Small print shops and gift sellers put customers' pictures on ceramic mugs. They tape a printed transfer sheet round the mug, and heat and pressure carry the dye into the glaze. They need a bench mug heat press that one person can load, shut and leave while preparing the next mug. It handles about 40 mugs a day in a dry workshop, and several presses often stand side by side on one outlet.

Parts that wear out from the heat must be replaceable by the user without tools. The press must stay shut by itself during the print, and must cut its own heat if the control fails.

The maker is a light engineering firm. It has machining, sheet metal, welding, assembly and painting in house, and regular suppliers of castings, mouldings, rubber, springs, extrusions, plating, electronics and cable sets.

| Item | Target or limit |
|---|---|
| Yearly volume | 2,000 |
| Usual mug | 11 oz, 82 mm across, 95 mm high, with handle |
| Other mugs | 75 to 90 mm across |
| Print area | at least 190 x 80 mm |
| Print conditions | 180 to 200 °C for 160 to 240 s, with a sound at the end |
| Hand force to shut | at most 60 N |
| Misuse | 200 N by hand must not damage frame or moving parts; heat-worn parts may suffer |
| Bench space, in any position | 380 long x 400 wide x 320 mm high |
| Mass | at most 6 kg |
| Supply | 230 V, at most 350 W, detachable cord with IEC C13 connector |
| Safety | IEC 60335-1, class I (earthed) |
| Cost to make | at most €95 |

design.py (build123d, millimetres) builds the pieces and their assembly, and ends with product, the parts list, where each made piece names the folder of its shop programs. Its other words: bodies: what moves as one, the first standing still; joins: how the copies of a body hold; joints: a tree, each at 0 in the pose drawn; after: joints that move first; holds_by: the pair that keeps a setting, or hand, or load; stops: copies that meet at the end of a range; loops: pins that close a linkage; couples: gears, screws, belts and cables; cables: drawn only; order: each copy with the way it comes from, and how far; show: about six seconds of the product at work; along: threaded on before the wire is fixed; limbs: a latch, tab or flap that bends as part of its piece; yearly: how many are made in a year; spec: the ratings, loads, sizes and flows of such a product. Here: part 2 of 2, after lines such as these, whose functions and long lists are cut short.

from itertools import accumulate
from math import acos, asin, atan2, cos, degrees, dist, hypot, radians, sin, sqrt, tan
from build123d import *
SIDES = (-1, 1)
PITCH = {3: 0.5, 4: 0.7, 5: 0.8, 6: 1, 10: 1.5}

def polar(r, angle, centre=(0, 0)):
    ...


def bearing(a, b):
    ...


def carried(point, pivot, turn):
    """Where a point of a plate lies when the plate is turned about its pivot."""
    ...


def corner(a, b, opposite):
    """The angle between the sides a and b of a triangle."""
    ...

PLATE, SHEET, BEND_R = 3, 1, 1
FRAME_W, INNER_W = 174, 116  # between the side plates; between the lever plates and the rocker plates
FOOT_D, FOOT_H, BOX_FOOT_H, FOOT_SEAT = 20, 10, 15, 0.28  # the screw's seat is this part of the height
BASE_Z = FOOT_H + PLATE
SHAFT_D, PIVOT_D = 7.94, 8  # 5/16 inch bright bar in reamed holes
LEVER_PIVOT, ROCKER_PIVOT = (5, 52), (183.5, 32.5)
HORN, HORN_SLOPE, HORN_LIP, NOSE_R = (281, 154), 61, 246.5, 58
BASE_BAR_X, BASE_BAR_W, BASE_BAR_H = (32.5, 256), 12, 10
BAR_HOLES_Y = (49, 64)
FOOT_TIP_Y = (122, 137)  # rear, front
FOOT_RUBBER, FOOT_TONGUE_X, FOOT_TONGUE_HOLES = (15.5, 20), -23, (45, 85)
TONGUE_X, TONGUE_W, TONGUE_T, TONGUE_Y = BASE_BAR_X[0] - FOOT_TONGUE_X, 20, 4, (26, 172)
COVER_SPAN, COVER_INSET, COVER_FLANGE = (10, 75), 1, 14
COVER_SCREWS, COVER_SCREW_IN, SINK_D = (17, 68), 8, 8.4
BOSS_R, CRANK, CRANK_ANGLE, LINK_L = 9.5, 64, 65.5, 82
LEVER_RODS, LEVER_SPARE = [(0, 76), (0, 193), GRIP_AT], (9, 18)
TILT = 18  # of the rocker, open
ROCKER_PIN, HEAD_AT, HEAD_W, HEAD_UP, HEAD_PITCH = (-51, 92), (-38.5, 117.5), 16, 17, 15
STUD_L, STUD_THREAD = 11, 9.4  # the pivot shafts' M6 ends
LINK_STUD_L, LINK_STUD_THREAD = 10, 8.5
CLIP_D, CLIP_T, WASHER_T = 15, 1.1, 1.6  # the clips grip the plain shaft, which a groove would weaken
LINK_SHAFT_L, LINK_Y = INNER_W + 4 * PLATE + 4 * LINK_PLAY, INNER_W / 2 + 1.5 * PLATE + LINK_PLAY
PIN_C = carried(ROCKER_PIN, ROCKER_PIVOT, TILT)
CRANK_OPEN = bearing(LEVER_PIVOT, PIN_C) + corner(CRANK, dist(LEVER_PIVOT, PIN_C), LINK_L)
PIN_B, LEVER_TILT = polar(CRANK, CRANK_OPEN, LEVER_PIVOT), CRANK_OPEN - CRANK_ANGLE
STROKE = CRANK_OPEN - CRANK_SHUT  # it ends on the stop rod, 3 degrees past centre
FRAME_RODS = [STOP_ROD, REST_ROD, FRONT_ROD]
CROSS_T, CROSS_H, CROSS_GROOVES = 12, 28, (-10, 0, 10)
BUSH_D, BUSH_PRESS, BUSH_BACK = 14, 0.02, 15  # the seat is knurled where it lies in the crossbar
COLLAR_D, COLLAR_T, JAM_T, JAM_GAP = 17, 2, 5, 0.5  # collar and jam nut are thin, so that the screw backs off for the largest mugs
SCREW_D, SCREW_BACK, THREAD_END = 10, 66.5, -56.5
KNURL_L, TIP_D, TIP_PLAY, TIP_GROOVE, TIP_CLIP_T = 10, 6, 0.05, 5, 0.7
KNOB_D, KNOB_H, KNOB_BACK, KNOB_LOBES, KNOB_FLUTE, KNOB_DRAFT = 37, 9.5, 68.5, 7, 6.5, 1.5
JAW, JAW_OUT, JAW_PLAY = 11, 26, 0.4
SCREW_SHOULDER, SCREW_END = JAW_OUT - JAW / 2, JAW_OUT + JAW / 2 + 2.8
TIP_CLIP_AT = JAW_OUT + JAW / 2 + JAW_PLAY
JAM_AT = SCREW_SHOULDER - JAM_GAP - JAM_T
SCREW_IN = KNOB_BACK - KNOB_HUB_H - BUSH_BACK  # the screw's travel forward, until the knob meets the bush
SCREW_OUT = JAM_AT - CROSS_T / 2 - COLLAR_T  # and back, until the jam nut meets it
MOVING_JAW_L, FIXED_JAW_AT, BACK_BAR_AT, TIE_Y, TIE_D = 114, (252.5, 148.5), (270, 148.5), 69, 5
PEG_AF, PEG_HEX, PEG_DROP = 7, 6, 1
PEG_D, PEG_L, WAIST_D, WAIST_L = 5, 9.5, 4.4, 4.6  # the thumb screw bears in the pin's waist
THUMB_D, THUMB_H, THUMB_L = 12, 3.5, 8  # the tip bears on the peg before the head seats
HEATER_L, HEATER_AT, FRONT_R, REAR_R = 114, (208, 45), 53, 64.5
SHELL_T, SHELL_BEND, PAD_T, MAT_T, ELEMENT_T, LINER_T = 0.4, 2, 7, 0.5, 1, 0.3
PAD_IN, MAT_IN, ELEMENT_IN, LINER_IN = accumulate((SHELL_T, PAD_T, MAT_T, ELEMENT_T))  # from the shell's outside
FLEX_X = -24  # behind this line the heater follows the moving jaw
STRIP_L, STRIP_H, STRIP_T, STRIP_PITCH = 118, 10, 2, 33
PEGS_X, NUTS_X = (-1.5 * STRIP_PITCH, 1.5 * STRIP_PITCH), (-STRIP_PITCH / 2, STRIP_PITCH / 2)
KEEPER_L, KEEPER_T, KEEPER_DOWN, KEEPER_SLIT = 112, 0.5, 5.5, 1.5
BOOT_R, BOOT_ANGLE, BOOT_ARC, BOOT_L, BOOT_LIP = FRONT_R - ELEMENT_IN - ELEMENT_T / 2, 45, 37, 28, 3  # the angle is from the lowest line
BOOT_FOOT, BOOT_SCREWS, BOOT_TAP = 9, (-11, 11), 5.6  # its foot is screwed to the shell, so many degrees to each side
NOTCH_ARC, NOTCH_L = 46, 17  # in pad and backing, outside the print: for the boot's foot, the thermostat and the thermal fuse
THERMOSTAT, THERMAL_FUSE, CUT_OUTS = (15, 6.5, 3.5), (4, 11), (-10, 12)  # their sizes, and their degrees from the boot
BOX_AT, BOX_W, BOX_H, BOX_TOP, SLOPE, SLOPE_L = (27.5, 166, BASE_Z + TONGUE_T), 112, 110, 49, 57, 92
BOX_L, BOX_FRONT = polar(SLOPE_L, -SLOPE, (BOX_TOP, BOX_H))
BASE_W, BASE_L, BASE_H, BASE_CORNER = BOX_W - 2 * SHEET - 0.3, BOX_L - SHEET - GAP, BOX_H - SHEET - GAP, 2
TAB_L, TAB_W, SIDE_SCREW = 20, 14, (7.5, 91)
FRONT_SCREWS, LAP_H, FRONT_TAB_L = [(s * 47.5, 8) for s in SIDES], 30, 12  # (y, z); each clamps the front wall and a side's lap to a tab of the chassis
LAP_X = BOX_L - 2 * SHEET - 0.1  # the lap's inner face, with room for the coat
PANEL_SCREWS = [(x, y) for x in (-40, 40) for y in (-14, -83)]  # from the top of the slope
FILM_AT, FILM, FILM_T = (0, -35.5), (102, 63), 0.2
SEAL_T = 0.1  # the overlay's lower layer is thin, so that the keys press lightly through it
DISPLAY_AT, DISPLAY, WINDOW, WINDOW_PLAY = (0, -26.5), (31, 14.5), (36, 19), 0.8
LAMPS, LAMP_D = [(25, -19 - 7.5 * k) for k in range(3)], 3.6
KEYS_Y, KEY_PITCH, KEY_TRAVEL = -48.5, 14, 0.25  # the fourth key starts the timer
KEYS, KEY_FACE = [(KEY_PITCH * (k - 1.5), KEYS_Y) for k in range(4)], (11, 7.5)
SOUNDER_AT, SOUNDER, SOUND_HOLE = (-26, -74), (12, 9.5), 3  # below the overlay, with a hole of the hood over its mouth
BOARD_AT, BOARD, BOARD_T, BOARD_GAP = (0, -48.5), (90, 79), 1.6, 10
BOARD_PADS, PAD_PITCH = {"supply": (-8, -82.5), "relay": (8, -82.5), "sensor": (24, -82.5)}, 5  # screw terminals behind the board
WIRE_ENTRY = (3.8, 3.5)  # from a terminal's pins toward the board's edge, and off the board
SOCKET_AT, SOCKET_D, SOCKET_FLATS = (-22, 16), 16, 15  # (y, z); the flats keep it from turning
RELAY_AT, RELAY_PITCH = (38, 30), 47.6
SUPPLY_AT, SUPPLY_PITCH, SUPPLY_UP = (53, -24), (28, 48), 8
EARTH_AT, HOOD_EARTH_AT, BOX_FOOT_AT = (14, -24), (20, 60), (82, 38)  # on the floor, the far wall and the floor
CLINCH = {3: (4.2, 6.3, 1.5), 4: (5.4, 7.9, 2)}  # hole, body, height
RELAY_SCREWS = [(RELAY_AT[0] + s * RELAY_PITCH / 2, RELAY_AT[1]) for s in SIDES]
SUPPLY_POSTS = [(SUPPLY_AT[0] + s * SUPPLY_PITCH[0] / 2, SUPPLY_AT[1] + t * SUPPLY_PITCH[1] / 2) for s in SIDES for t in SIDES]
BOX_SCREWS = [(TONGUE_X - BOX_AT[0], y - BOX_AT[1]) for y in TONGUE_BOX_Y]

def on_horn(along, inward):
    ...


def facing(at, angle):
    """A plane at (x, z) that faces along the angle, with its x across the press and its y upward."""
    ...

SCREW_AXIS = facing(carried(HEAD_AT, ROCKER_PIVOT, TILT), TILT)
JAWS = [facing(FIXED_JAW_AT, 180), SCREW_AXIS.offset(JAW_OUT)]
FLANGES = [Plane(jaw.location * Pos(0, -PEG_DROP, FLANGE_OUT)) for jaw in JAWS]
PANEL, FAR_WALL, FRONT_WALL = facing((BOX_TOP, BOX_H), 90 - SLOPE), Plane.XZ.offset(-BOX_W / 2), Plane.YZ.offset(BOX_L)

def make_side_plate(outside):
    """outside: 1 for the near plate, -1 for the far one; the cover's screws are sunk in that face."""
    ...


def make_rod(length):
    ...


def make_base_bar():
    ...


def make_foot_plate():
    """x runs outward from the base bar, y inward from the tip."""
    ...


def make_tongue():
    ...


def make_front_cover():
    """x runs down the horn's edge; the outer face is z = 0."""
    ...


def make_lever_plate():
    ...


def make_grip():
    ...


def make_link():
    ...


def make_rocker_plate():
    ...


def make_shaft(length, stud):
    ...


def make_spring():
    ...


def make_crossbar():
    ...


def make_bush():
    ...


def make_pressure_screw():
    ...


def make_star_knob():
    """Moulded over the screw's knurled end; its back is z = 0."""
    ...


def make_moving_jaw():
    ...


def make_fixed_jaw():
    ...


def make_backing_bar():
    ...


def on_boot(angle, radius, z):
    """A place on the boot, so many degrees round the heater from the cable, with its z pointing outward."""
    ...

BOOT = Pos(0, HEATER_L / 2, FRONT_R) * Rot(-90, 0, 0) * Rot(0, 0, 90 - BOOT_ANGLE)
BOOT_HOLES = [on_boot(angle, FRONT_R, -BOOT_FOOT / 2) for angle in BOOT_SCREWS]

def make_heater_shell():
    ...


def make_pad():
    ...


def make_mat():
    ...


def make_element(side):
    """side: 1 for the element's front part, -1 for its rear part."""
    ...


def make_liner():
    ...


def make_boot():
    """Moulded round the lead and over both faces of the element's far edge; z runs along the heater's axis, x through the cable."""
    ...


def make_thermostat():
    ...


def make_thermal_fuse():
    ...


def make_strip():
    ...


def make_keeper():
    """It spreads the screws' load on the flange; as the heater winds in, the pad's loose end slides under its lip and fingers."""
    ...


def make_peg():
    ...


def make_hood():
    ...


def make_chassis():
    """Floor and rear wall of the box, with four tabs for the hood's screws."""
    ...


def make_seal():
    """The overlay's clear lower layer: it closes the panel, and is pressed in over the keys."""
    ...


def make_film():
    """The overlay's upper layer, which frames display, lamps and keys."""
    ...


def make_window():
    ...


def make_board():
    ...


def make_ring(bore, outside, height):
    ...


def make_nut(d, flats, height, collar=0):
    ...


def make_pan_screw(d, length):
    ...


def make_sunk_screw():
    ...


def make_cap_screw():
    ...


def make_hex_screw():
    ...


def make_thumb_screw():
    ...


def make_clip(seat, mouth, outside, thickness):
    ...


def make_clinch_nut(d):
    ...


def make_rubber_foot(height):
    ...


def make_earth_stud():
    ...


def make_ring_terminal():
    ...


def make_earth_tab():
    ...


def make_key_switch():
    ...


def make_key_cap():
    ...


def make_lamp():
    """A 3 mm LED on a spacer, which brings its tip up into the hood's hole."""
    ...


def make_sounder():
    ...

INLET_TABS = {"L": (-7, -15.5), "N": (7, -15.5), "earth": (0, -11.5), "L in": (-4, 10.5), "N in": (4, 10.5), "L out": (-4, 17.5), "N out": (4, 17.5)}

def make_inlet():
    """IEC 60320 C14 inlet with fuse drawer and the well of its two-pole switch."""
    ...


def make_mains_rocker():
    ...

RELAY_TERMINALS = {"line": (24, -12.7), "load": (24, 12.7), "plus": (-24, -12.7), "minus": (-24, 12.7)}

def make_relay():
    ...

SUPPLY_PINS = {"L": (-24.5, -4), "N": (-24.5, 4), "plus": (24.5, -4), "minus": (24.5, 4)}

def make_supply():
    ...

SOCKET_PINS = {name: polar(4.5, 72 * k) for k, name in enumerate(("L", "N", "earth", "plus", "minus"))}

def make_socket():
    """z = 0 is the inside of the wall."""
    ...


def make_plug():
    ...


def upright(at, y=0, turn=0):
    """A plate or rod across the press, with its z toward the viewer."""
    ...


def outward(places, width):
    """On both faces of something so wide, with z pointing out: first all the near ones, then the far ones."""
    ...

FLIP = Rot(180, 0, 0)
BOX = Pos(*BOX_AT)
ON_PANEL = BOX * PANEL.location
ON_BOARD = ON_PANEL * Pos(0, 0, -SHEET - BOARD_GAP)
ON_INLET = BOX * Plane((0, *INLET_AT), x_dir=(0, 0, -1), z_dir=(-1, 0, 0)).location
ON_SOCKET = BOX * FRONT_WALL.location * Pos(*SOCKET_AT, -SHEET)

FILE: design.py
ON_FRONT = [FRONT_WALL.location * Pos(*at) for at in FRONT_SCREWS]
ON_RELAY, ON_SUPPLY = BOX * Pos(*RELAY_AT, SHEET), BOX * Pos(*SUPPLY_AT, SUPPLY_UP) * Rot(0, 0, -90)
ON_BOX_FOOT = Pos(BOX_AT[0], BOX_AT[1], BOX_FOOT_H) * Pos(*BOX_FOOT_AT)

ON_STUDS = [BOX * Pos(*EARTH_AT), BOX * FAR_WALL.location * Pos(*HOOD_EARTH_AT)]
ON_EARTH = [stud * Pos(0, 0, SHEET + 0.75 * k) * Rot(0, 0, turn) for stud in ON_STUDS for k, turn in enumerate((-90, 90))]
HEATER = Pos(HEATER_AT[0], 0, HEATER_AT[1])
ON_BOOT = HEATER * BOOT
ON_TAB = ON_BOOT * on_boot(0, FRONT_R, -15)
ON_CUT_OUTS = [ON_BOOT * on_boot(angle, FRONT_R - ELEMENT_IN, -(BOOT_FOOT + NOTCH_L) / 2) for angle in CUT_OUTS]
ON_SCREW = SCREW_AXIS.location
FOOT_PLATES = [Plane((x, s * tip, FOOT_H + PLATE / 2), x_dir=(out, 0, 0), z_dir=(0, 0, -s * out)).location for x, tip, out in zip(BASE_BAR_X, FOOT_TIP_Y, SIDES) for s in SIDES]
FEET = [(x + out * FOOT_RUBBER[0], s * (tip - FOOT_RUBBER[1])) for x, tip, out in zip(BASE_BAR_X, FOOT_TIP_Y, SIDES) for s in SIDES]
PIVOTS, PINS = [LEVER_PIVOT, ROCKER_PIVOT], [PIN_B, PIN_C]
OUTER_W, MOVING_W = FRAME_W + 2 * PLATE, INNER_W + 2 * PLATE

if __name__ == "__main__":
    lever_rods = [carried(at, LEVER_PIVOT, LEVER_TILT) for at in LEVER_RODS]
    head_screws = [carried((HEAD_AT[0], HEAD_AT[1] + s * HEAD_PITCH / 2), ROCKER_PIVOT, TILT) for s in SIDES]
    cover_screws = [on_horn(s, COVER_SCREW_IN) for s in COVER_SCREWS]
    link_at = polar(LINK_L / 2, bearing(PIN_B, PIN_C), PIN_B)
    tongue_screws = [(TONGUE_X, FOOT_TIP_Y[0] - y) for y in FOOT_TONGUE_HOLES]
    flanges = [flange.location for flange in FLANGES]
    lever, rocker, link, foot_plate, base_bar = make_lever_plate(), make_rocker_plate(), make_link(), make_foot_plate(), make_base_bar()
    m3x6, m4x6, m4x8, m4x10, m5x12 = [make_pan_screw(*size) for size in ((3, 6), (4, 6), (4, 8), (4, 10), (5, 12))]
    thumb_screw, lock_nut, clinch_m4 = make_thumb_screw(), make_nut(6, 10, 5.2, 1.8), make_clinch_nut(4)

    assembly = Compound(children=[
        upright((0, 0), -(FRAME_W + PLATE) / 2) * make_side_plate(1),  # Near side plate-1
        upright((0, 0), (FRAME_W + PLATE) / 2) * make_side_plate(-1),  # Far side plate-1
        *[upright(at) * make_rod(FRAME_W) for at in FRAME_RODS],  # Frame rod
        *[facing((x, BASE_Z + BASE_BAR_H / 2), 0) * base_bar for x in BASE_BAR_X],  # Base bar
        JAWS[0] * make_fixed_jaw(),  # Fixed jaw-1
        facing(BACK_BAR_AT, 180) * make_backing_bar(),  # Backing bar-1
        *[at * m4x10 for at in outward([*FRAME_RODS, FIXED_JAW_AT, BACK_BAR_AT], OUTER_W)],  # Frame screw
        *[at * make_hex_screw() for at in outward([(x, BASE_Z + BASE_BAR_H / 2) for x in BASE_BAR_X], OUTER_W)],  # Base screw
        *[facing(BACK_BAR_AT, 0) * Pos(s * TIE_Y, 0, JAW / 2) * make_cap_screw() for s in SIDES],  # Tie screw
        Pos(on_horn(0, COVER_INSET)[0], 0, on_horn(0, COVER_INSET)[1]) * Rot(0, HORN_SLOPE, 0) * make_front_cover(),  # Front cover-1
        *[at * FLIP * clinch_m4 for at in outward(cover_screws, FRAME_W - 2 * SHEET)],  # Cover nut
        *[at * make_sunk_screw() for at in outward(cover_screws, OUTER_W)],  # Cover screw
        *[at * foot_plate for at in FOOT_PLATES],  # Foot plate
        *[Pos(x, s * y, FOOT_H) * FLIP * m4x8 for x in BASE_BAR_X for s in SIDES for y in BAR_HOLES_Y],  # Foot plate screw
        *[Pos(*at, FOOT_H) * make_rubber_foot(FOOT_H) for at in FEET],  # Rubber foot
        *[Pos(*at, FOOT_H * (1 - FOOT_SEAT)) * FLIP * m4x6 for at in FEET],  # Foot screw

        *[upright(at) * make_shaft(FRAME_W, STUD_L) for at in PIVOTS],  # Pivot shaft
        *[at * lock_nut for at in outward(PIVOTS, OUTER_W)],  # Pivot nut
        *[at * make_ring(8.4, 16, WASHER_T) for at in outward(PIVOTS, MOVING_W)],  # Spring washer
        *[at * make_spring() for at in outward(PIVOTS, MOVING_W + 2 * WASHER_T)],  # Spring
        *[at * Rot(0, 0, 180) * make_clip(SHAFT_D, SHAFT_D - 0.1, CLIP_D, CLIP_T) for at in outward(PIVOTS, INNER_W - 2 * CLIP_T)],  # Pivot clip
        *[upright(LEVER_PIVOT, s * (INNER_W + PLATE) / 2, LEVER_TILT) * lever for s in SIDES],  # Lever plate
        *[upright(at) * make_rod(INNER_W) for at in lever_rods],  # Lever rod
        upright(lever_rods[2]) * make_grip(),  # Grip-1
        *[at * m4x10 for at in outward(lever_rods, MOVING_W)],  # Lever screw
        *[upright(link_at, s * LINK_Y, bearing(PIN_B, PIN_C)) * link for s in SIDES],  # Link
        *[upright(at) * make_shaft(LINK_SHAFT_L, LINK_STUD_L) for at in PINS],  # Link shaft
        *[at * make_ring(6.4, 18, WASHER_T) for at in outward(PINS, LINK_SHAFT_L)],  # Link washer
        *[at * lock_nut for at in outward(PINS, LINK_SHAFT_L + 2 * WASHER_T)],  # Link nut
        *[upright(ROCKER_PIVOT, s * (INNER_W + PLATE) / 2, TILT) * rocker for s in SIDES],  # Rocker plate
        ON_SCREW * make_crossbar(),  # Crossbar-1
        *[at * m5x12 for at in outward(head_screws, MOVING_W)],  # Crossbar screw
        ON_SCREW * make_bush(),  # Bush-1
        ON_SCREW * make_pressure_screw(),  # Pressure screw-1
        ON_SCREW * Pos(0, 0, -KNOB_BACK) * make_star_knob(),  # Star knob-1
        ON_SCREW * Pos(0, 0, JAM_AT) * make_nut(SCREW_D, 16, JAM_T),  # Jam nut-1
        ON_SCREW * Pos(0, 0, TIP_CLIP_AT) * Rot(0, 0, -90) * make_clip(TIP_GROOVE, 4.2, 11, TIP_CLIP_T),  # Tip clip-1
        JAWS[1] * make_moving_jaw(),  # Moving jaw-1
        *[jaw * Pos(x, WAIST_D / 2 - PEG_DROP + THUMB_L) * Rot(-90, 0, 0) * thumb_screw for jaw in JAWS for x in PEGS_X],  # Thumb screw

        HEATER * make_heater_shell(),  # Heater shell-1
        HEATER * make_pad(),  # Sponge pad-1
        HEATER * make_mat(),  # Mat backing-1
        HEATER * make_element(1),  # Front element-1
        HEATER * make_element(-1),  # Rear element-1
        ON_CUT_OUTS[0] * make_thermostat(),  # Thermostat-1
        ON_CUT_OUTS[1] * make_thermal_fuse(),  # Thermal fuse-1
        ON_BOOT * make_boot(),  # Cable boot-1
        *[ON_BOOT * at * make_pan_screw(3, 5) for at in BOOT_HOLES],  # Boot screw
        HEATER * make_liner(),  # Mat liner-1
        ON_TAB * make_earth_tab(),  # Earth tab-1

        *[at * make_strip() for at in flanges],  # Heater strip
        *[at * Pos(0, 0, SHELL_T) * make_keeper() for at in flanges],  # Pad keeper
        *[at * Pos(x, 0, SHELL_T + KEEPER_T) * m4x8 for at in flanges for x in PEGS_X + NUTS_X],  # Heater screw
        *[at * Pos(x, 0, -STRIP_T) * make_peg() for at in flanges for x in PEGS_X],  # Peg
        *[at * Pos(x, 0, -STRIP_T) * FLIP * make_nut(4, PEG_AF, PEG_HEX) for at in flanges for x in NUTS_X],  # Heater nut

        Pos(TONGUE_X, 0, BASE_Z) * make_tongue(),  # Box tongue-1
        *[Pos(*at, BASE_Z + TONGUE_T) * m5x12 for at in tongue_screws],  # Tongue screw
        *[Pos(*at, FOOT_H) * FLIP * make_nut(5, 8, 4.7) for at in tongue_screws],  # Tongue nut
        BOX * make_chassis(),  # Chassis-1
        *[BOX * Pos(*at, SHEET) * clinch_m4 for at in [*BOX_SCREWS, BOX_FOOT_AT]],  # Box nut
        *[BOX * Pos(*at, -TONGUE_T) * FLIP * m4x8 for at in BOX_SCREWS],  # Box screw
        ON_BOX_FOOT * make_ring(4.3, FOOT_D, BOX_AT[2] - BOX_FOOT_H),  # Box foot washer-1
        ON_BOX_FOOT * make_rubber_foot(BOX_FOOT_H),  # Box foot-1
        ON_BOX_FOOT * Pos(0, 0, -BOX_FOOT_H * FOOT_SEAT) * FLIP * m4x10,  # Box foot screw-1
        BOX * make_hood(),  # Hood-1
        *[BOX * at * FLIP * make_clinch_nut(3) for at in outward([SIDE_SCREW], BASE_W - 2 * SHEET) + [at * Pos(0, 0, LAP_X - SHEET - BOX_L) for at in ON_FRONT]],  # Hood nut

        *[BOX * at * m3x6 for at in outward([SIDE_SCREW], BOX_W) + ON_FRONT],  # Hood screw
        ON_PANEL * make_seal(),  # Panel seal-1
        ON_PANEL * Pos(0, 0, SEAL_T) * make_film(),  # Panel film-1
        ON_PANEL * Pos(*DISPLAY_AT) * make_window(),  # Window-1
        *[ON_PANEL * Pos(x, y, (SEAL_T + FILM_T) * (y > KEYS_Y)) * m3x6 for x, y in PANEL_SCREWS],  # Panel screw
        *[ON_BOARD * Pos(*at) * make_nut(3, 5.5, BOARD_GAP) for at in PANEL_SCREWS],  # Standoff
        ON_BOARD * Pos(0, 0, -BOARD_T) * make_board(),  # Controller board-1
        *[ON_BOARD * Pos(*at, -BOARD_T) * FLIP * m3x6 for at in PANEL_SCREWS],  # Board screw
        *[ON_BOARD * Pos(*at) * make_key_switch() for at in KEYS],  # Key switch
        *[ON_BOARD * Pos(*at) * make_key_cap() for at in KEYS],  # Key cap
        *[ON_BOARD * Pos(*at) * make_lamp() for at in LAMPS],  # Lamp
        ON_BOARD * Pos(*SOUNDER_AT) * make_sounder(),  # Sounder-1
        ON_INLET * make_inlet(),  # Mains inlet-1
        ON_INLET * Location((0, 14, 2), (0, -9, 0)) * make_mains_rocker(),  # Mains rocker-1
        ON_RELAY * make_relay(),  # Relay-1
        *[BOX * Pos(*at) * FLIP * clinch_m4 for at in RELAY_SCREWS],  # Relay nut
        *[BOX * Pos(*at, SHEET + 3) * m4x8 for at in RELAY_SCREWS],  # Relay screw
        *[BOX * Pos(*at) * make_ring(3, CLINCH[3][0], SUPPLY_UP) for at in SUPPLY_POSTS],  # Supply post
        ON_SUPPLY * make_supply(),  # Power supply-1
        *[BOX * Pos(*at, SUPPLY_UP + 1.6) * m3x6 for at in SUPPLY_POSTS],  # Supply screw
        *[at * make_earth_stud() for at in ON_STUDS],  # Earth stud
        *[at * make_ring_terminal() for at in ON_EARTH],  # Earth terminal
        *[at * Pos(0, 0, SHEET + 1.5) * make_nut(4, 7, 3.2, 1.8) for at in ON_STUDS],  # Earth nut
        ON_SOCKET * make_socket(),  # Heater socket-1
        ON_SOCKET * Pos(0, 0, SHEET) * make_nut(SOCKET_D, 19, 2.5),  # Socket nut-1
        ON_SOCKET * make_plug(),  # Heater plug-1
    ])


# ---------------------------------------------------------------- the product
def n(piece, *numbers):
    return [f"{piece}-{k}" for k in numbers]


def all_of(piece, count):
    return n(piece, *range(1, count + 1))


def xyz(place, *point):
    return list((place * Pos(*point)).position)


def across(at, y=0):
    return [at[0], y, at[1]]


def made(folder, material, finish, **more):
    return {"folder": folder, "material": material, "finish": finish, **more}


def unit(name, material, finish, grams, **more):
    return {"bought": name, "material": material, "finish": finish, "grams": grams, **more}


def thread(male, d, pitch, start, end):
    return {"male": male, "d": d, "pitch": pitch, "from": [0, 0, start], "to": [0, 0, end]}


def put(copies, way, travel=30):
    return {"put": [copies] if isinstance(copies, str) else copies, "from": list(way), "travel": travel}


def end_at(place, point, z, way=1):
    """A wire's end on a terminal, and the way in which it leaves."""
    return xyz(place, *point, z), list((place * Pos(0, 0, way)).position - place.position)


def wire(colour, start, end, *via, d=1.8):
    return {"d": d, "finish": f"{colour} plastic", "through": [["frame", *start], *[["frame", xyz(BOX, *at), way] for at, way in via], ["frame", end[0], [-v for v in end[1]]]]}


inlet = {name: end_at(ON_INLET, at, -32, -1) for name, at in INLET_TABS.items()}
relay = {name: end_at(ON_RELAY, at, 18) for name, at in RELAY_TERMINALS.items()}
supply = {name: end_at(ON_SUPPLY, at, 11) for name, at in SUPPLY_PINS.items()}
socket = {name: end_at(ON_SOCKET, at, -12, -1) for name, at in SOCKET_PINS.items()}
pads = {name: [end_at(ON_BOARD * Pos(x - k * PAD_PITCH, y, -BOARD_T - WIRE_ENTRY[1]) * Rot(90, 0, 0), (0, 0), WIRE_ENTRY[0]) for k in (0, 1)] for name, (x, y) in BOARD_PADS.items()}
earth = [end_at(at * Pos(0, 0, 2.2) * Rot(0, 90, 0), (0, 0), 17) for at in ON_EARTH]

STEEL, STRONG, BRIGHT, WHITE = "mild steel S235", "structural steel S355", "free-cutting steel 11SMnPb30", "#e9e9ec paint"
DRAWN, TOUGH = "steel C45", "alloy steel 42CrMo4"  # cold drawn; bought quenched and tempered
# The element's foil ends 5 mm inside its edges; two of its three glass-reinforced plies, and the liner, lie between foil and mug
ELEMENT = "silicone foil heating element 230 V 300 W, 1 mm, with type K thermocouple, thermostat 240 C, thermal fuse 260 C and five-core lead in a moulded boot"
INLET = "IEC appliance inlet with switch and fuse, C14, 10 A, snap-in, 1 mm"  # with a slow 2.5 A fuse, 5 x 20
TACT = "tactile switch 6 x 6 with key cap, surface mount, 1.6 N"
NEAR, FAR, ABOVE, BELOW, REAR, FRONT = (0, -1, 0), (0, 1, 0), (0, 0, 1), (0, 0, -1), (-1, 0, 0), (1, 0, 0)
AHEAD, BACK, JAW_UP, FACE = SCREW_AXIS.z_dir, -SCREW_AXIS.z_dir, SCREW_AXIS.y_dir, PANEL.z_dir
LAYERS = {"shell": "Heater shell-1", "pad": "Sponge pad-1", "backing": "Mat backing-1", "liner": "Mat liner-1"}
FLEX_AT = (HEATER_AT[0] + FLEX_X, HEATER_AT[1] + REAR_R - sqrt((REAR_R - SHELL_T) ** 2 - FLEX_X ** 2))
TURN_IN, TURN_OUT = 360 * SCREW_IN / PITCH[SCREW_D], 360 * SCREW_OUT / PITCH[SCREW_D]


def stroke(part, seconds=0.25):
    """The lever at a part of its stroke, with the screw one turn in; the layers that lie in the shell bend with it."""
    pin = polar(CRANK, CRANK_OPEN - part * STROKE, LEVER_PIVOT)
    rock = bearing(ROCKER_PIVOT, PIN_C) - bearing(ROCKER_PIVOT, pin) + corner(dist(ROCKER_PIVOT, pin), hypot(*ROCKER_PIN), LINK_L)
    flange = FLANGES[1].origin.X, FLANGES[1].origin.Z
    pushed = polar(PITCH[SCREW_D], TILT, flange)
    moved = polar(dist(ROCKER_PIVOT, pushed), bearing(ROCKER_PIVOT, pushed) - rock, ROCKER_PIVOT)
    bend = bearing(FLEX_AT, flange) - bearing(FLEX_AT, moved)
    return {"move": {"knob": 360, "close": part * STROKE, "pad": bend, "backing": bend, "liner": bend}, "seconds": seconds, "steady": True}


product = {
    "name": "Mug heat press",
    "yearly": 2000,
    "pieces": {
        "Near side plate": made("near_side_plate", STRONG, WHITE),
        "Far side plate": made("far_side_plate", STRONG, WHITE),
        "Foot plate": made("foot_plate", STEEL, WHITE),
        "Lever plate": made("lever_plate", STEEL, WHITE),
        "Rocker plate": made("rocker_plate", STRONG, WHITE),
        "Link": made("link", STEEL, WHITE),
        "Front cover": made("front_cover", "steel DC01", WHITE),
        "Hood": made("hood", "steel DC01", WHITE),
        "Chassis": made("chassis", "steel DC01", WHITE),
        "Box tongue": made("box_tongue", STEEL, "black paint"),
        "Base bar": made("base_bar", STEEL, "black paint"),
        "Fixed jaw": made("fixed_jaw", DRAWN, "black paint"),
        "Backing bar": made("backing_bar", STEEL, "black paint"),
        "Moving jaw": made("moving_jaw", DRAWN, "black paint"),
        "Crossbar": made("crossbar", "aluminium 6061-T6", "black paint"),
        "Frame rod": made("frame_rod", DRAWN, "nickel"),
        "Lever rod": made("lever_rod", BRIGHT, "nickel"),
        "Pivot shaft": made("pivot_shaft", TOUGH, "nickel"),
        "Link shaft": made("link_shaft", BRIGHT, "nickel"),
        "Bush": made("bush", BRIGHT, "nickel", threads=[thread(False, SCREW_D, PITCH[SCREW_D], -BUSH_BACK, CROSS_T / 2 + COLLAR_T)]),
        "Pressure screw": made("pressure_screw", TOUGH, "blackened steel", threads=[thread(True, SCREW_D, PITCH[SCREW_D], SCREW_SHOULDER, THREAD_END)]),
        "Star knob": made("star_knob", "PA6-GF30", "black plastic"),
        "Grip": made("grip", "foam", "black foam"),
        "Spring": made("spring", "spring steel", "zinc steel"),
        "Heater shell": made("heater_shell", "stainless spring steel 301", "stainless steel", flexible=True),
        "Sponge pad": made("sponge_pad", "silicone", "#2b2624 rubber"),  # closed-cell silicone sponge, 70 kPa at a quarter of its thickness
        "Heater strip": made("heater_strip", STRONG, "zinc steel"),
        "Pad keeper": made("pad_keeper", "stainless steel 304", "stainless steel"),
        "Peg": made("peg", DRAWN, "zinc steel"),
        "Panel seal": made("panel_seal", "PET", "clear"),
        "Panel film": made("panel_film", "PET", "#8a8ff0 plastic"),
        "Window": made("window", "acrylic", "#4f9fc4 plastic"),  # tinted and clear, so that the digits shine through
        "Controller board": made("controller_board", "FR4", "green circuit board"),
        "Mat backing": made("mat_backing", "silicone", "#ff5a14 rubber"),
        "Mat liner": made("mat_liner", "fabric", "#f6e9ee plastic"),  # PTFE-coated glass cloth, with its back etched to take cement
        # One element lies between backing and liner; it is drawn in two parts so that its rear half can bend
        "Front element": unit(ELEMENT, "silicone", "#c8380e rubber", 24),
        "Rear element": unit(ELEMENT, "silicone", "#c8380e rubber", 16),
        "Thermostat": unit(ELEMENT, "ceramic", "white ceramic", 1),
        "Thermal fuse": unit(ELEMENT, "brass, in a glass sleeve", "tin", 1),
        "Cable boot": unit(ELEMENT, "silicone", "black rubber", 7, threads=[{**thread(False, 3, 0.5, 0, 0), "from": xyz(at, 0, 0, -SHELL_T), "to": xyz(at, 0, 0, -SHELL_T - BOOT_TAP)} for at in BOOT_HOLES]),
        "Lamp": unit("LED 3 mm, 2 V 10 mA, on a 5.5 mm nylon spacer", "epoxy", "light grey plastic", 0.2),
        "Sounder": unit("sounder with built-in driver, 5 V 30 mA, 85 dB at 10 cm, 12 x 9.5", "pa6", "black plastic", 1.5),
        "Mains inlet": unit(INLET, "pa6", "black plastic", 27),
        "Mains rocker": unit(INLET, "pc", "black plastic", 1.5),
        "Key switch": unit(TACT, "pa6", "black plastic", 0.3),
        "Key cap": unit(TACT, "pom", "light grey plastic", 0.5),
        "Relay": unit("solid state relay 10 A, 24 to 380 V AC, control 3 to 32 V DC", "potted plastic on an aluminium base", "white plastic", 103),
        "Power supply": unit("open frame power supply 230 V to 5 V, 1 A, 5 W", "circuit board", "green circuit board", 28),
        "Heater socket": unit("round panel socket M16x1 with flats, 4 female contacts and leading earth, 250 V, 5 A", "zinc alloy", "nickel", 12, threads=[thread(True, SOCKET_D, 1, 0, 10)]),
        "Heater plug": unit("round cable plug M16x1, 4 pins and leading earth, with cord clamp, 250 V, 5 A", "zinc alloy", "nickel", 22, threads=[thread(False, SOCKET_D, 1, 4, 10)]),
        "Socket nut": unit("hex lock nut M16x1, 19 across flats, 2.5 high", "brass", "nickel", 2, threads=[thread(False, SOCKET_D, 1, 0, 2.5)]),
        "Earth terminal": unit("insulated earth ring lug M4, 1 mm2", "copper, tinned", "tin", 0.6),
        # The heater's nuts are as long as the pegs' heads, so that each jaw bears on its strip at four places
        "Heater nut": unit("hexagon spacer M4 x 6, tapped through, 7 across flats", "steel", "zinc steel", 1.4, threads=[thread(False, 4, 0.7, 0, PEG_HEX)]),
        "Earth tab": unit("angled earth tab 6.3 x 0.8 for spot welding", "stainless steel 304", "stainless steel", 0.6),
        "Standoff": unit("brass pillar M3 x 10, tapped through", "brass", "brass", 1.8, threads=[thread(False, 3, 0.5, 0, BOARD_GAP)]),
        "Rubber foot": unit("rubber foot 20 x 10, screw hole M4, 9 kg", "rubber", "black rubber", 3.4),
        "Box foot": unit("rubber foot 20 x 15, screw hole M4, 9 kg", "rubber", "black rubber", 4.8),
        "Box foot washer": unit("washer 4.3 x 20 x 2", "steel", "zinc steel", 4.7),
        "Pivot clip": unit("radial grip clip for a plain 5/16 inch shaft, 15 x 1.1, holds 130 N", "spring steel", "zinc steel", 0.7),
        "Thumb screw": unit("knurled thumb screw M4 x 8, head 12 x 3.5", "steel", "zinc steel", 3.7, threads=[thread(True, 4, 0.7, 0, -THUMB_L)]),
        "Cover screw": unit("countersunk cross-recess screw ISO 7046 M4 x 8", "steel", "zinc steel", 0.9, threads=[thread(True, 4, 0.7, -2.2, -8)]),
        "Link washer": unit("large or penny washer ISO7093 M6, 18 x 1.6, zinc steel", "mild steel", "zinc steel", 2.8),
        "Tie screw": {"bought": "ISO4762 M5x25", "finish": "blackened steel"},  # class 12.9
        "Jam nut": {"bought": "ISO4035 M10", "finish": "blackened steel"},
        **{piece: {"bought": size} for size, pieces in {
            "ISO7045 M3x5": ["Boot screw"], "ISO7045 M3x6": ["Hood screw", "Panel screw", "Board screw", "Supply screw"], "ISO7045 M4x6": ["Foot screw"],
            "ISO7045 M4x8": ["Foot plate screw", "Heater screw", "Box screw", "Relay screw"], "ISO7045 M4x10": ["Frame screw", "Lever screw", "Box foot screw"],
            "ISO7045 M5x12": ["Crossbar screw", "Tongue screw"], "ISO4017 M5x12": ["Base screw"], "ISO4032 M5": ["Tongue nut"],
            "ISO10511 M4": ["Earth nut"], "ISO7040 M6": ["Pivot nut", "Link nut"], "ISO7089 M8": ["Spring washer"],
            "DIN6799 5": ["Tip clip"], "CLINCH M3": ["Hood nut"], "CLINCH M4": ["Cover nut", "Box nut", "Relay nut"],
            "STANDOFF M3x8": ["Supply post"], "STUD M4x12": ["Earth stud"]}.items() for piece in pieces},
    },
    "bodies": {
        "frame": ["Near side plate-1"],
        # The link shafts float in their plates as well as in the links
        "lever": [*all_of("Lever plate", 2), *all_of("Lever rod", 3), "Grip-1", *all_of("Lever screw", 6), "Link shaft-1", *n("Link washer", 1, 3), *n("Link nut", 1, 3)],
        **{f"link {k}": n("Link", k) for k in (1, 2)},
        "rocker": [*all_of("Rocker plate", 2), "Crossbar-1", *all_of("Crossbar screw", 4), "Bush-1", "Link shaft-2", *n("Link washer", 2, 4), *n("Link nut", 2, 4)],
        "screw": ["Pressure screw-1", "Star knob-1", "Tip clip-1"],
        "nut": ["Jam nut-1"],
        "jaw": ["Moving jaw-1", *n("Thumb screw", 3, 4), *n("Peg", 3, 4), "Heater strip-2", "Pad keeper-2", *n("Heater screw", 5, 6, 7, 8), *n("Heater nut", 3, 4)],
        "switch": ["Mains rocker-1"],
        **{f"key {k}": n("Key cap", k) for k in range(1, 5)},
    },
    "joins": [
        ["Bush-1", "Crossbar-1", "press"], ["Star knob-1", "Pressure screw-1", "overmould"],
        ["Grip-1", "Lever rod-3", "press"],  # the foam is stretched over the rod
        # Silicone cement that bears 260 C makes one mat of backing, element and liner. It holds the mat to the pad, and the pad to the shell,
        # only along a 40 mm band at the boot, so that their ends slide as the heater winds in
        ["Sponge pad-1", "Heater shell-1", "glue"], ["Mat backing-1", "Sponge pad-1", "glue"],
        ["Front element-1", "Mat backing-1", "glue"], ["Rear element-1", "Mat backing-1", "glue"], ["Mat liner-1", "Front element-1", "glue"],
        ["Panel seal-1", "Hood-1", "glue"], ["Panel film-1", "Panel seal-1", "glue"], ["Window-1", "Panel seal-1", "glue"], ["Mains inlet-1", "Chassis-1", "snap"],
        *[[nut, "Front cover-1", "press"] for nut in all_of("Cover nut", 4)],
        *[[part, "Chassis-1", "press"] for part in [*all_of("Box nut", 3), *all_of("Relay nut", 2), *all_of("Hood nut", 4), *all_of("Supply post", 4), "Earth stud-1"]],
        *[[f"Pivot clip-{k + 1}", f"Pivot shaft-{k % 2 + 1}", "clamp"] for k in range(4)],
        ["Earth stud-2", "Hood-1", "press"], ["Earth tab-1", "Heater shell-1", "weld"],  # a spot weld
        *[[part, "Controller board-1", "solder"] for part in [*all_of("Key switch", 4), *all_of("Lamp", 3), "Sounder-1"]],
    ],

    "joints": [
        # Open, the lever leans back on its stop; shut, the mug's push holds it past centre on the stop rod; between them it is in the hand
        {"name": "close", "type": "hinge", "on": "frame", "moves": "lever", "at": across(LEVER_PIVOT), "axis": FAR, "range": [0, STROKE], "holds_by": "hand"},
        *[{"name": f"link {k}", "type": "hinge", "on": "lever", "moves": f"link {k}", "at": across(PIN_B, s * LINK_Y), "axis": FAR} for k, s in enumerate(SIDES, 1)],
        {"name": "rock", "type": "hinge", "on": "frame", "moves": "rocker", "at": across(ROCKER_PIVOT), "axis": FAR},
        # The screw sets the shut bore from 87 down to 70.5, so that any mug of 75 to 90 can squeeze the pad by a sixth to a fifth, with 230 to 350 N at the jaws
        {"name": "pressure", "type": "slide", "on": "rocker", "moves": "jaw", "at": xyz(ON_SCREW, 0, 0, JAW_OUT), "axis": AHEAD, "range": [-SCREW_OUT, SCREW_IN]},
        {"name": "knob", "type": "hinge", "on": "jaw", "moves": "screw", "at": xyz(ON_SCREW, 0, 0, JAW_OUT), "axis": AHEAD, "range": [-TURN_OUT, TURN_IN], "holds_by": ["Jam nut-1", "Bush-1"]},
        {"name": "lock", "type": "screw", "on": "screw", "moves": "nut", "at": xyz(ON_SCREW, 0, 0, JAW_OUT), "axis": BACK, "pitch": PITCH[SCREW_D], "range": [0, TURN_IN + TURN_OUT], "after": {"knob": TURN_IN}},
        {"name": "mains", "type": "hinge", "on": "frame", "moves": "switch", "at": xyz(ON_INLET, 0, 14, 2), "axis": NEAR, "range": [0, 18]},
        *[{"name": f"key {k}", "type": "slide", "on": "frame", "moves": f"key {k}", "at": xyz(ON_BOARD, *at, 3), "axis": -FACE, "range": [0, KEY_TRAVEL]} for k, at in enumerate(KEYS, 1)],
    ],
    "loops": [{"between": [f"link {k}", "rocker"], "at": across(PIN_C, s * LINK_Y), "axis": FAR} for k, s in enumerate(SIDES, 1)]
    + [{"between": ["jaw", "shell"], "type": "slot", "at": list(FLANGES[1].origin), "axis": FAR, "along": JAW_UP}],
    "couples": [{"follows": "pressure", "drive": "knob", "ratio": PITCH[SCREW_D] / 360, "between": ["Bush-1", "Pressure screw-1"]}],
    "stops": [{"joint": "close", "at": STROKE, "between": ["Lever plate-1", "Frame rod-1"]}, {"joint": "close", "at": 0, "between": ["Rocker plate-1", "Frame rod-2"]},
              {"joint": "knob", "at": -TURN_OUT, "between": ["Jam nut-1", "Bush-1"]}, {"joint": "knob", "at": TURN_IN, "between": ["Star knob-1", "Bush-1"]}],
    "limbs": [{"name": name, "of": copy, "box": [[-REAR_R - 5, -HEATER_L, 0], [FLEX_X, HEATER_L, 2 * REAR_R]], "at": across(FLEX_AT), "axis": FAR, "range": [-5 * (name == "shell"), 45],
               "with": ["Rear element-1"] * (name == "backing")} for name, copy in LAYERS.items()],
    # The heater's lead carries live, neutral, earth and the thermocouple pair; its earth core leaves the boot for the shell's tab.
    # The thermocouple's minus, and with it the board's 0 V, is earthed at the socket, so that only earthed pins lie beside the mains pins
    "cables": [
        wire("brown", inlet["L"], inlet["L in"]), wire("blue", inlet["N"], inlet["N in"]),
        wire("brown", inlet["L out"], supply["L"]), wire("blue", inlet["N out"], supply["N"]),
        wire("brown", inlet["L out"], relay["line"]), wire("brown", relay["load"], socket["L"]), wire("blue", inlet["N out"], socket["N"]),
        wire("green and yellow", inlet["earth"], earth[0]), wire("green and yellow", earth[1], earth[3]), wire("green and yellow", earth[2], socket["earth"]),
        wire("green and yellow", socket["minus"], earth[2]),
        wire("green and yellow", end_at(ON_BOOT * Rot(0, 90, 0), (-10, 0), BOOT_R + 4), end_at(ON_TAB * Rot(0, -45, 0), (0, 0), 9)),
        wire("red", supply["plus"], pads["supply"][0], d=1.2), wire("black", supply["minus"], pads["supply"][1], d=1.2),
        wire("red", pads["relay"][0], relay["plus"], d=1.2), wire("black", pads["relay"][1], relay["minus"], d=1.2),
        wire("green", socket["plus"], pads["sensor"][0], d=1.2), wire("white", socket["minus"], pads["sensor"][1], d=1.2),
        wire("white", end_at(ON_BOOT, (BOOT_R, 0), BOOT_L), end_at(ON_SOCKET, (0, 0), 34), d=6),
    ],
    # Screws without a lock nut go in with threadlocker, and the earth lugs lie on bare metal
    "order": [
        put("Far side plate-1", ABOVE),
        put([*all_of("Frame rod", 3), *all_of("Base bar", 2), "Fixed jaw-1", "Backing bar-1", *all_of("Pivot shaft", 2)], NEAR),
        put(all_of("Tie screw", 2), FRONT),  # while the two bars are still loose, so that their threads fall in step
        put([*n("Frame screw", 6, 7, 8, 9, 10), *n("Base screw", 3, 4), *n("Pivot nut", 3, 4)], FAR),
        put(n("Spring", 3, 4), NEAR, 200), put(n("Spring washer", 3, 4), NEAR, 180),

        {"group": "lever", "steps": [put("Lever plate-2", FAR), put(all_of("Lever rod", 3), NEAR), put(n("Lever screw", 4, 5, 6), FAR),
                                     put("Grip-1", NEAR, 125), put("Lever plate-1", NEAR), put(n("Lever screw", 1, 2, 3), NEAR)]},
        {"group": "rocker", "steps": [put("Crossbar-1", ABOVE), put("Bush-1", AHEAD), put("Rocker plate-1", NEAR), put("Rocker plate-2", FAR),
                                      put(n("Crossbar screw", 1, 2), NEAR), put(n("Crossbar screw", 3, 4), FAR)]},
        put("@lever", NEAR, 170), put("@rocker", NEAR, 170), put(all_of("Pivot clip", 4), FRONT, 15),
        {"group": "heater", "steps": [
            put("Heater shell-1", ABOVE), put("Earth tab-1", FRONT), put("Sponge pad-1", FAR, 120), put("Mat backing-1", FAR, 120),
            put(["Front element-1", "Rear element-1", "Thermostat-1", "Thermal fuse-1", "Cable boot-1"], FAR, 120), put("Mat liner-1", NEAR, 120),
            *[put(f"Boot screw-{k}", end_at(ON_BOOT * at, (0, 0), 0)[1]) for k, at in enumerate(BOOT_HOLES, 1)],
            put(all_of("Heater strip", 2), ABOVE), put(all_of("Pad keeper", 2), ABOVE),
            put(n("Heater screw", 1, 2, 3, 4), REAR, 12), put(n("Heater screw", 5, 6, 7, 8), AHEAD, 12),
            put([*n("Peg", 1, 2), *n("Heater nut", 1, 2)], FRONT), put([*n("Peg", 3, 4), *n("Heater nut", 3, 4)], BACK)]},
        {"put": ["@heater"], "path": [[-PEG_L - 0.5, 0, 0], [0, -190, 0]]},
        {"put": ["Moving jaw-1"], "path": [BACK * (PEG_L + 0.3), JAW_UP * 40]},
        put("Jam nut-1", JAW_UP),
        {"group": "screw", "steps": [put("Pressure screw-1", AHEAD), put("Star knob-1", BACK)]},  # the knob is moulded on
        put("@screw", BACK, 52), put("Tip clip-1", JAW_UP),
        put(n("Thumb screw", 1, 2), ABOVE), put(n("Thumb screw", 3, 4), JAW_UP),
        put(all_of("Link shaft", 2), NEAR, 150), put("Link-1", NEAR), put("Link-2", FAR),
        put(n("Link washer", 1, 2), NEAR), put(n("Link washer", 3, 4), FAR), put(n("Link nut", 1, 2), NEAR), put(n("Link nut", 3, 4), FAR),
        {"group": "cover", "steps": [put("Front cover-1", ABOVE), put(n("Cover nut", 1, 2), FAR), put(n("Cover nut", 3, 4), NEAR)]},
        put("@cover", FRONT), put(n("Cover screw", 3, 4), FAR),
        put(n("Spring washer", 1, 2), NEAR, 45), put(n("Spring", 1, 2), NEAR, 45), put("Near side plate-1", NEAR),
        put([*n("Frame screw", 1, 2, 3, 4, 5), *n("Base screw", 1, 2), *n("Pivot nut", 1, 2), *n("Cover screw", 1, 2)], NEAR),
        put(all_of("Foot plate", 4), BELOW), put([*all_of("Foot plate screw", 8), *all_of("Rubber foot", 4)], BELOW), put(all_of("Foot screw", 4), BELOW),
        put("Box tongue-1", FAR, 80), put(all_of("Tongue screw", 2), ABOVE, 14), put(all_of("Tongue nut", 2), BELOW),
        {"group": "chassis", "steps": [
            put("Chassis-1", ABOVE), put(all_of("Box nut", 3), ABOVE), put([*all_of("Relay nut", 2), *all_of("Supply post", 4), "Earth stud-1"], BELOW),
            put("Hood nut-1", FAR), put("Hood nut-2", NEAR), put(n("Hood nut", 3, 4), REAR, 10),
            put("Earth terminal-1", ABOVE), put("Earth terminal-2", ABOVE), put(["Earth nut-1", "Relay-1", "Power supply-1"], ABOVE),
            put([*all_of("Relay screw", 2), *all_of("Supply screw", 4)], ABOVE), put(["Mains inlet-1", "Mains rocker-1"], REAR, 40)]},
        {"group": "board", "steps": [
            put("Controller board-1", FACE), *[put([f"Key switch-{k}", f"Key cap-{k}"], FACE) for k in range(1, 5)],
            put([*all_of("Lamp", 3), "Sounder-1", *all_of("Standoff", 4)], FACE), put(all_of("Board screw", 4), -FACE)]},
        {"group": "hood", "steps": [
            put("Hood-1", ABOVE), put("Earth stud-2", FAR), put("Earth terminal-3", NEAR), put("Earth terminal-4", NEAR), put("Earth nut-2", NEAR),
            put("Panel seal-1", FACE), put("Panel film-1", FACE), put("Window-1", -FACE), {"put": ["@board"], "path": [FACE * -14, [0, 0, -110]]}, put(all_of("Panel screw", 4), FACE),
            put("Heater socket-1", REAR, 20), put("Socket nut-1", FRONT)]},
        {"group": "box", "steps": [put("@chassis", ABOVE), {"put": ["@hood"], "path": [[16, 0, 0], [0, 0, 120]]},
                                   put("Hood screw-1", NEAR), put("Hood screw-2", FAR), put(n("Hood screw", 3, 4), FRONT)]},
        put("@box", ABOVE), put([*all_of("Box screw", 2), "Box foot washer-1"], BELOW), put("Box foot-1", BELOW), put("Box foot screw-1", BELOW), put("Heater plug-1", FRONT),
    ],
    "show": [{"move": {"mains": 18}, "seconds": 0.4}, {"light": True, "seconds": 0.4}, stroke(0, 0.9), {"move": {"lock": 360 + TURN_OUT}, "seconds": 0.6},
             *[stroke(k / 6) for k in range(1, 7)], {"move": {"key 4": KEY_TRAVEL}, "seconds": 0.4}, {"move": {"key 4": 0}, "seconds": 0.8},
             *[stroke(k / 6) for k in range(5, -1, -1)]],
    "spec": {"volts": 230, "watts": 300, "hot": {"Front element-1": 200, "Rear element-1": 200}, "size": [350, None, None], "grams": 5000,
             "loads": [{"joint": "close", "newtons": 200}], "work": [{"drive": "knob", "by": "hand", "out": "pressure", "travel": SCREW_OUT + SCREW_IN}]},
}
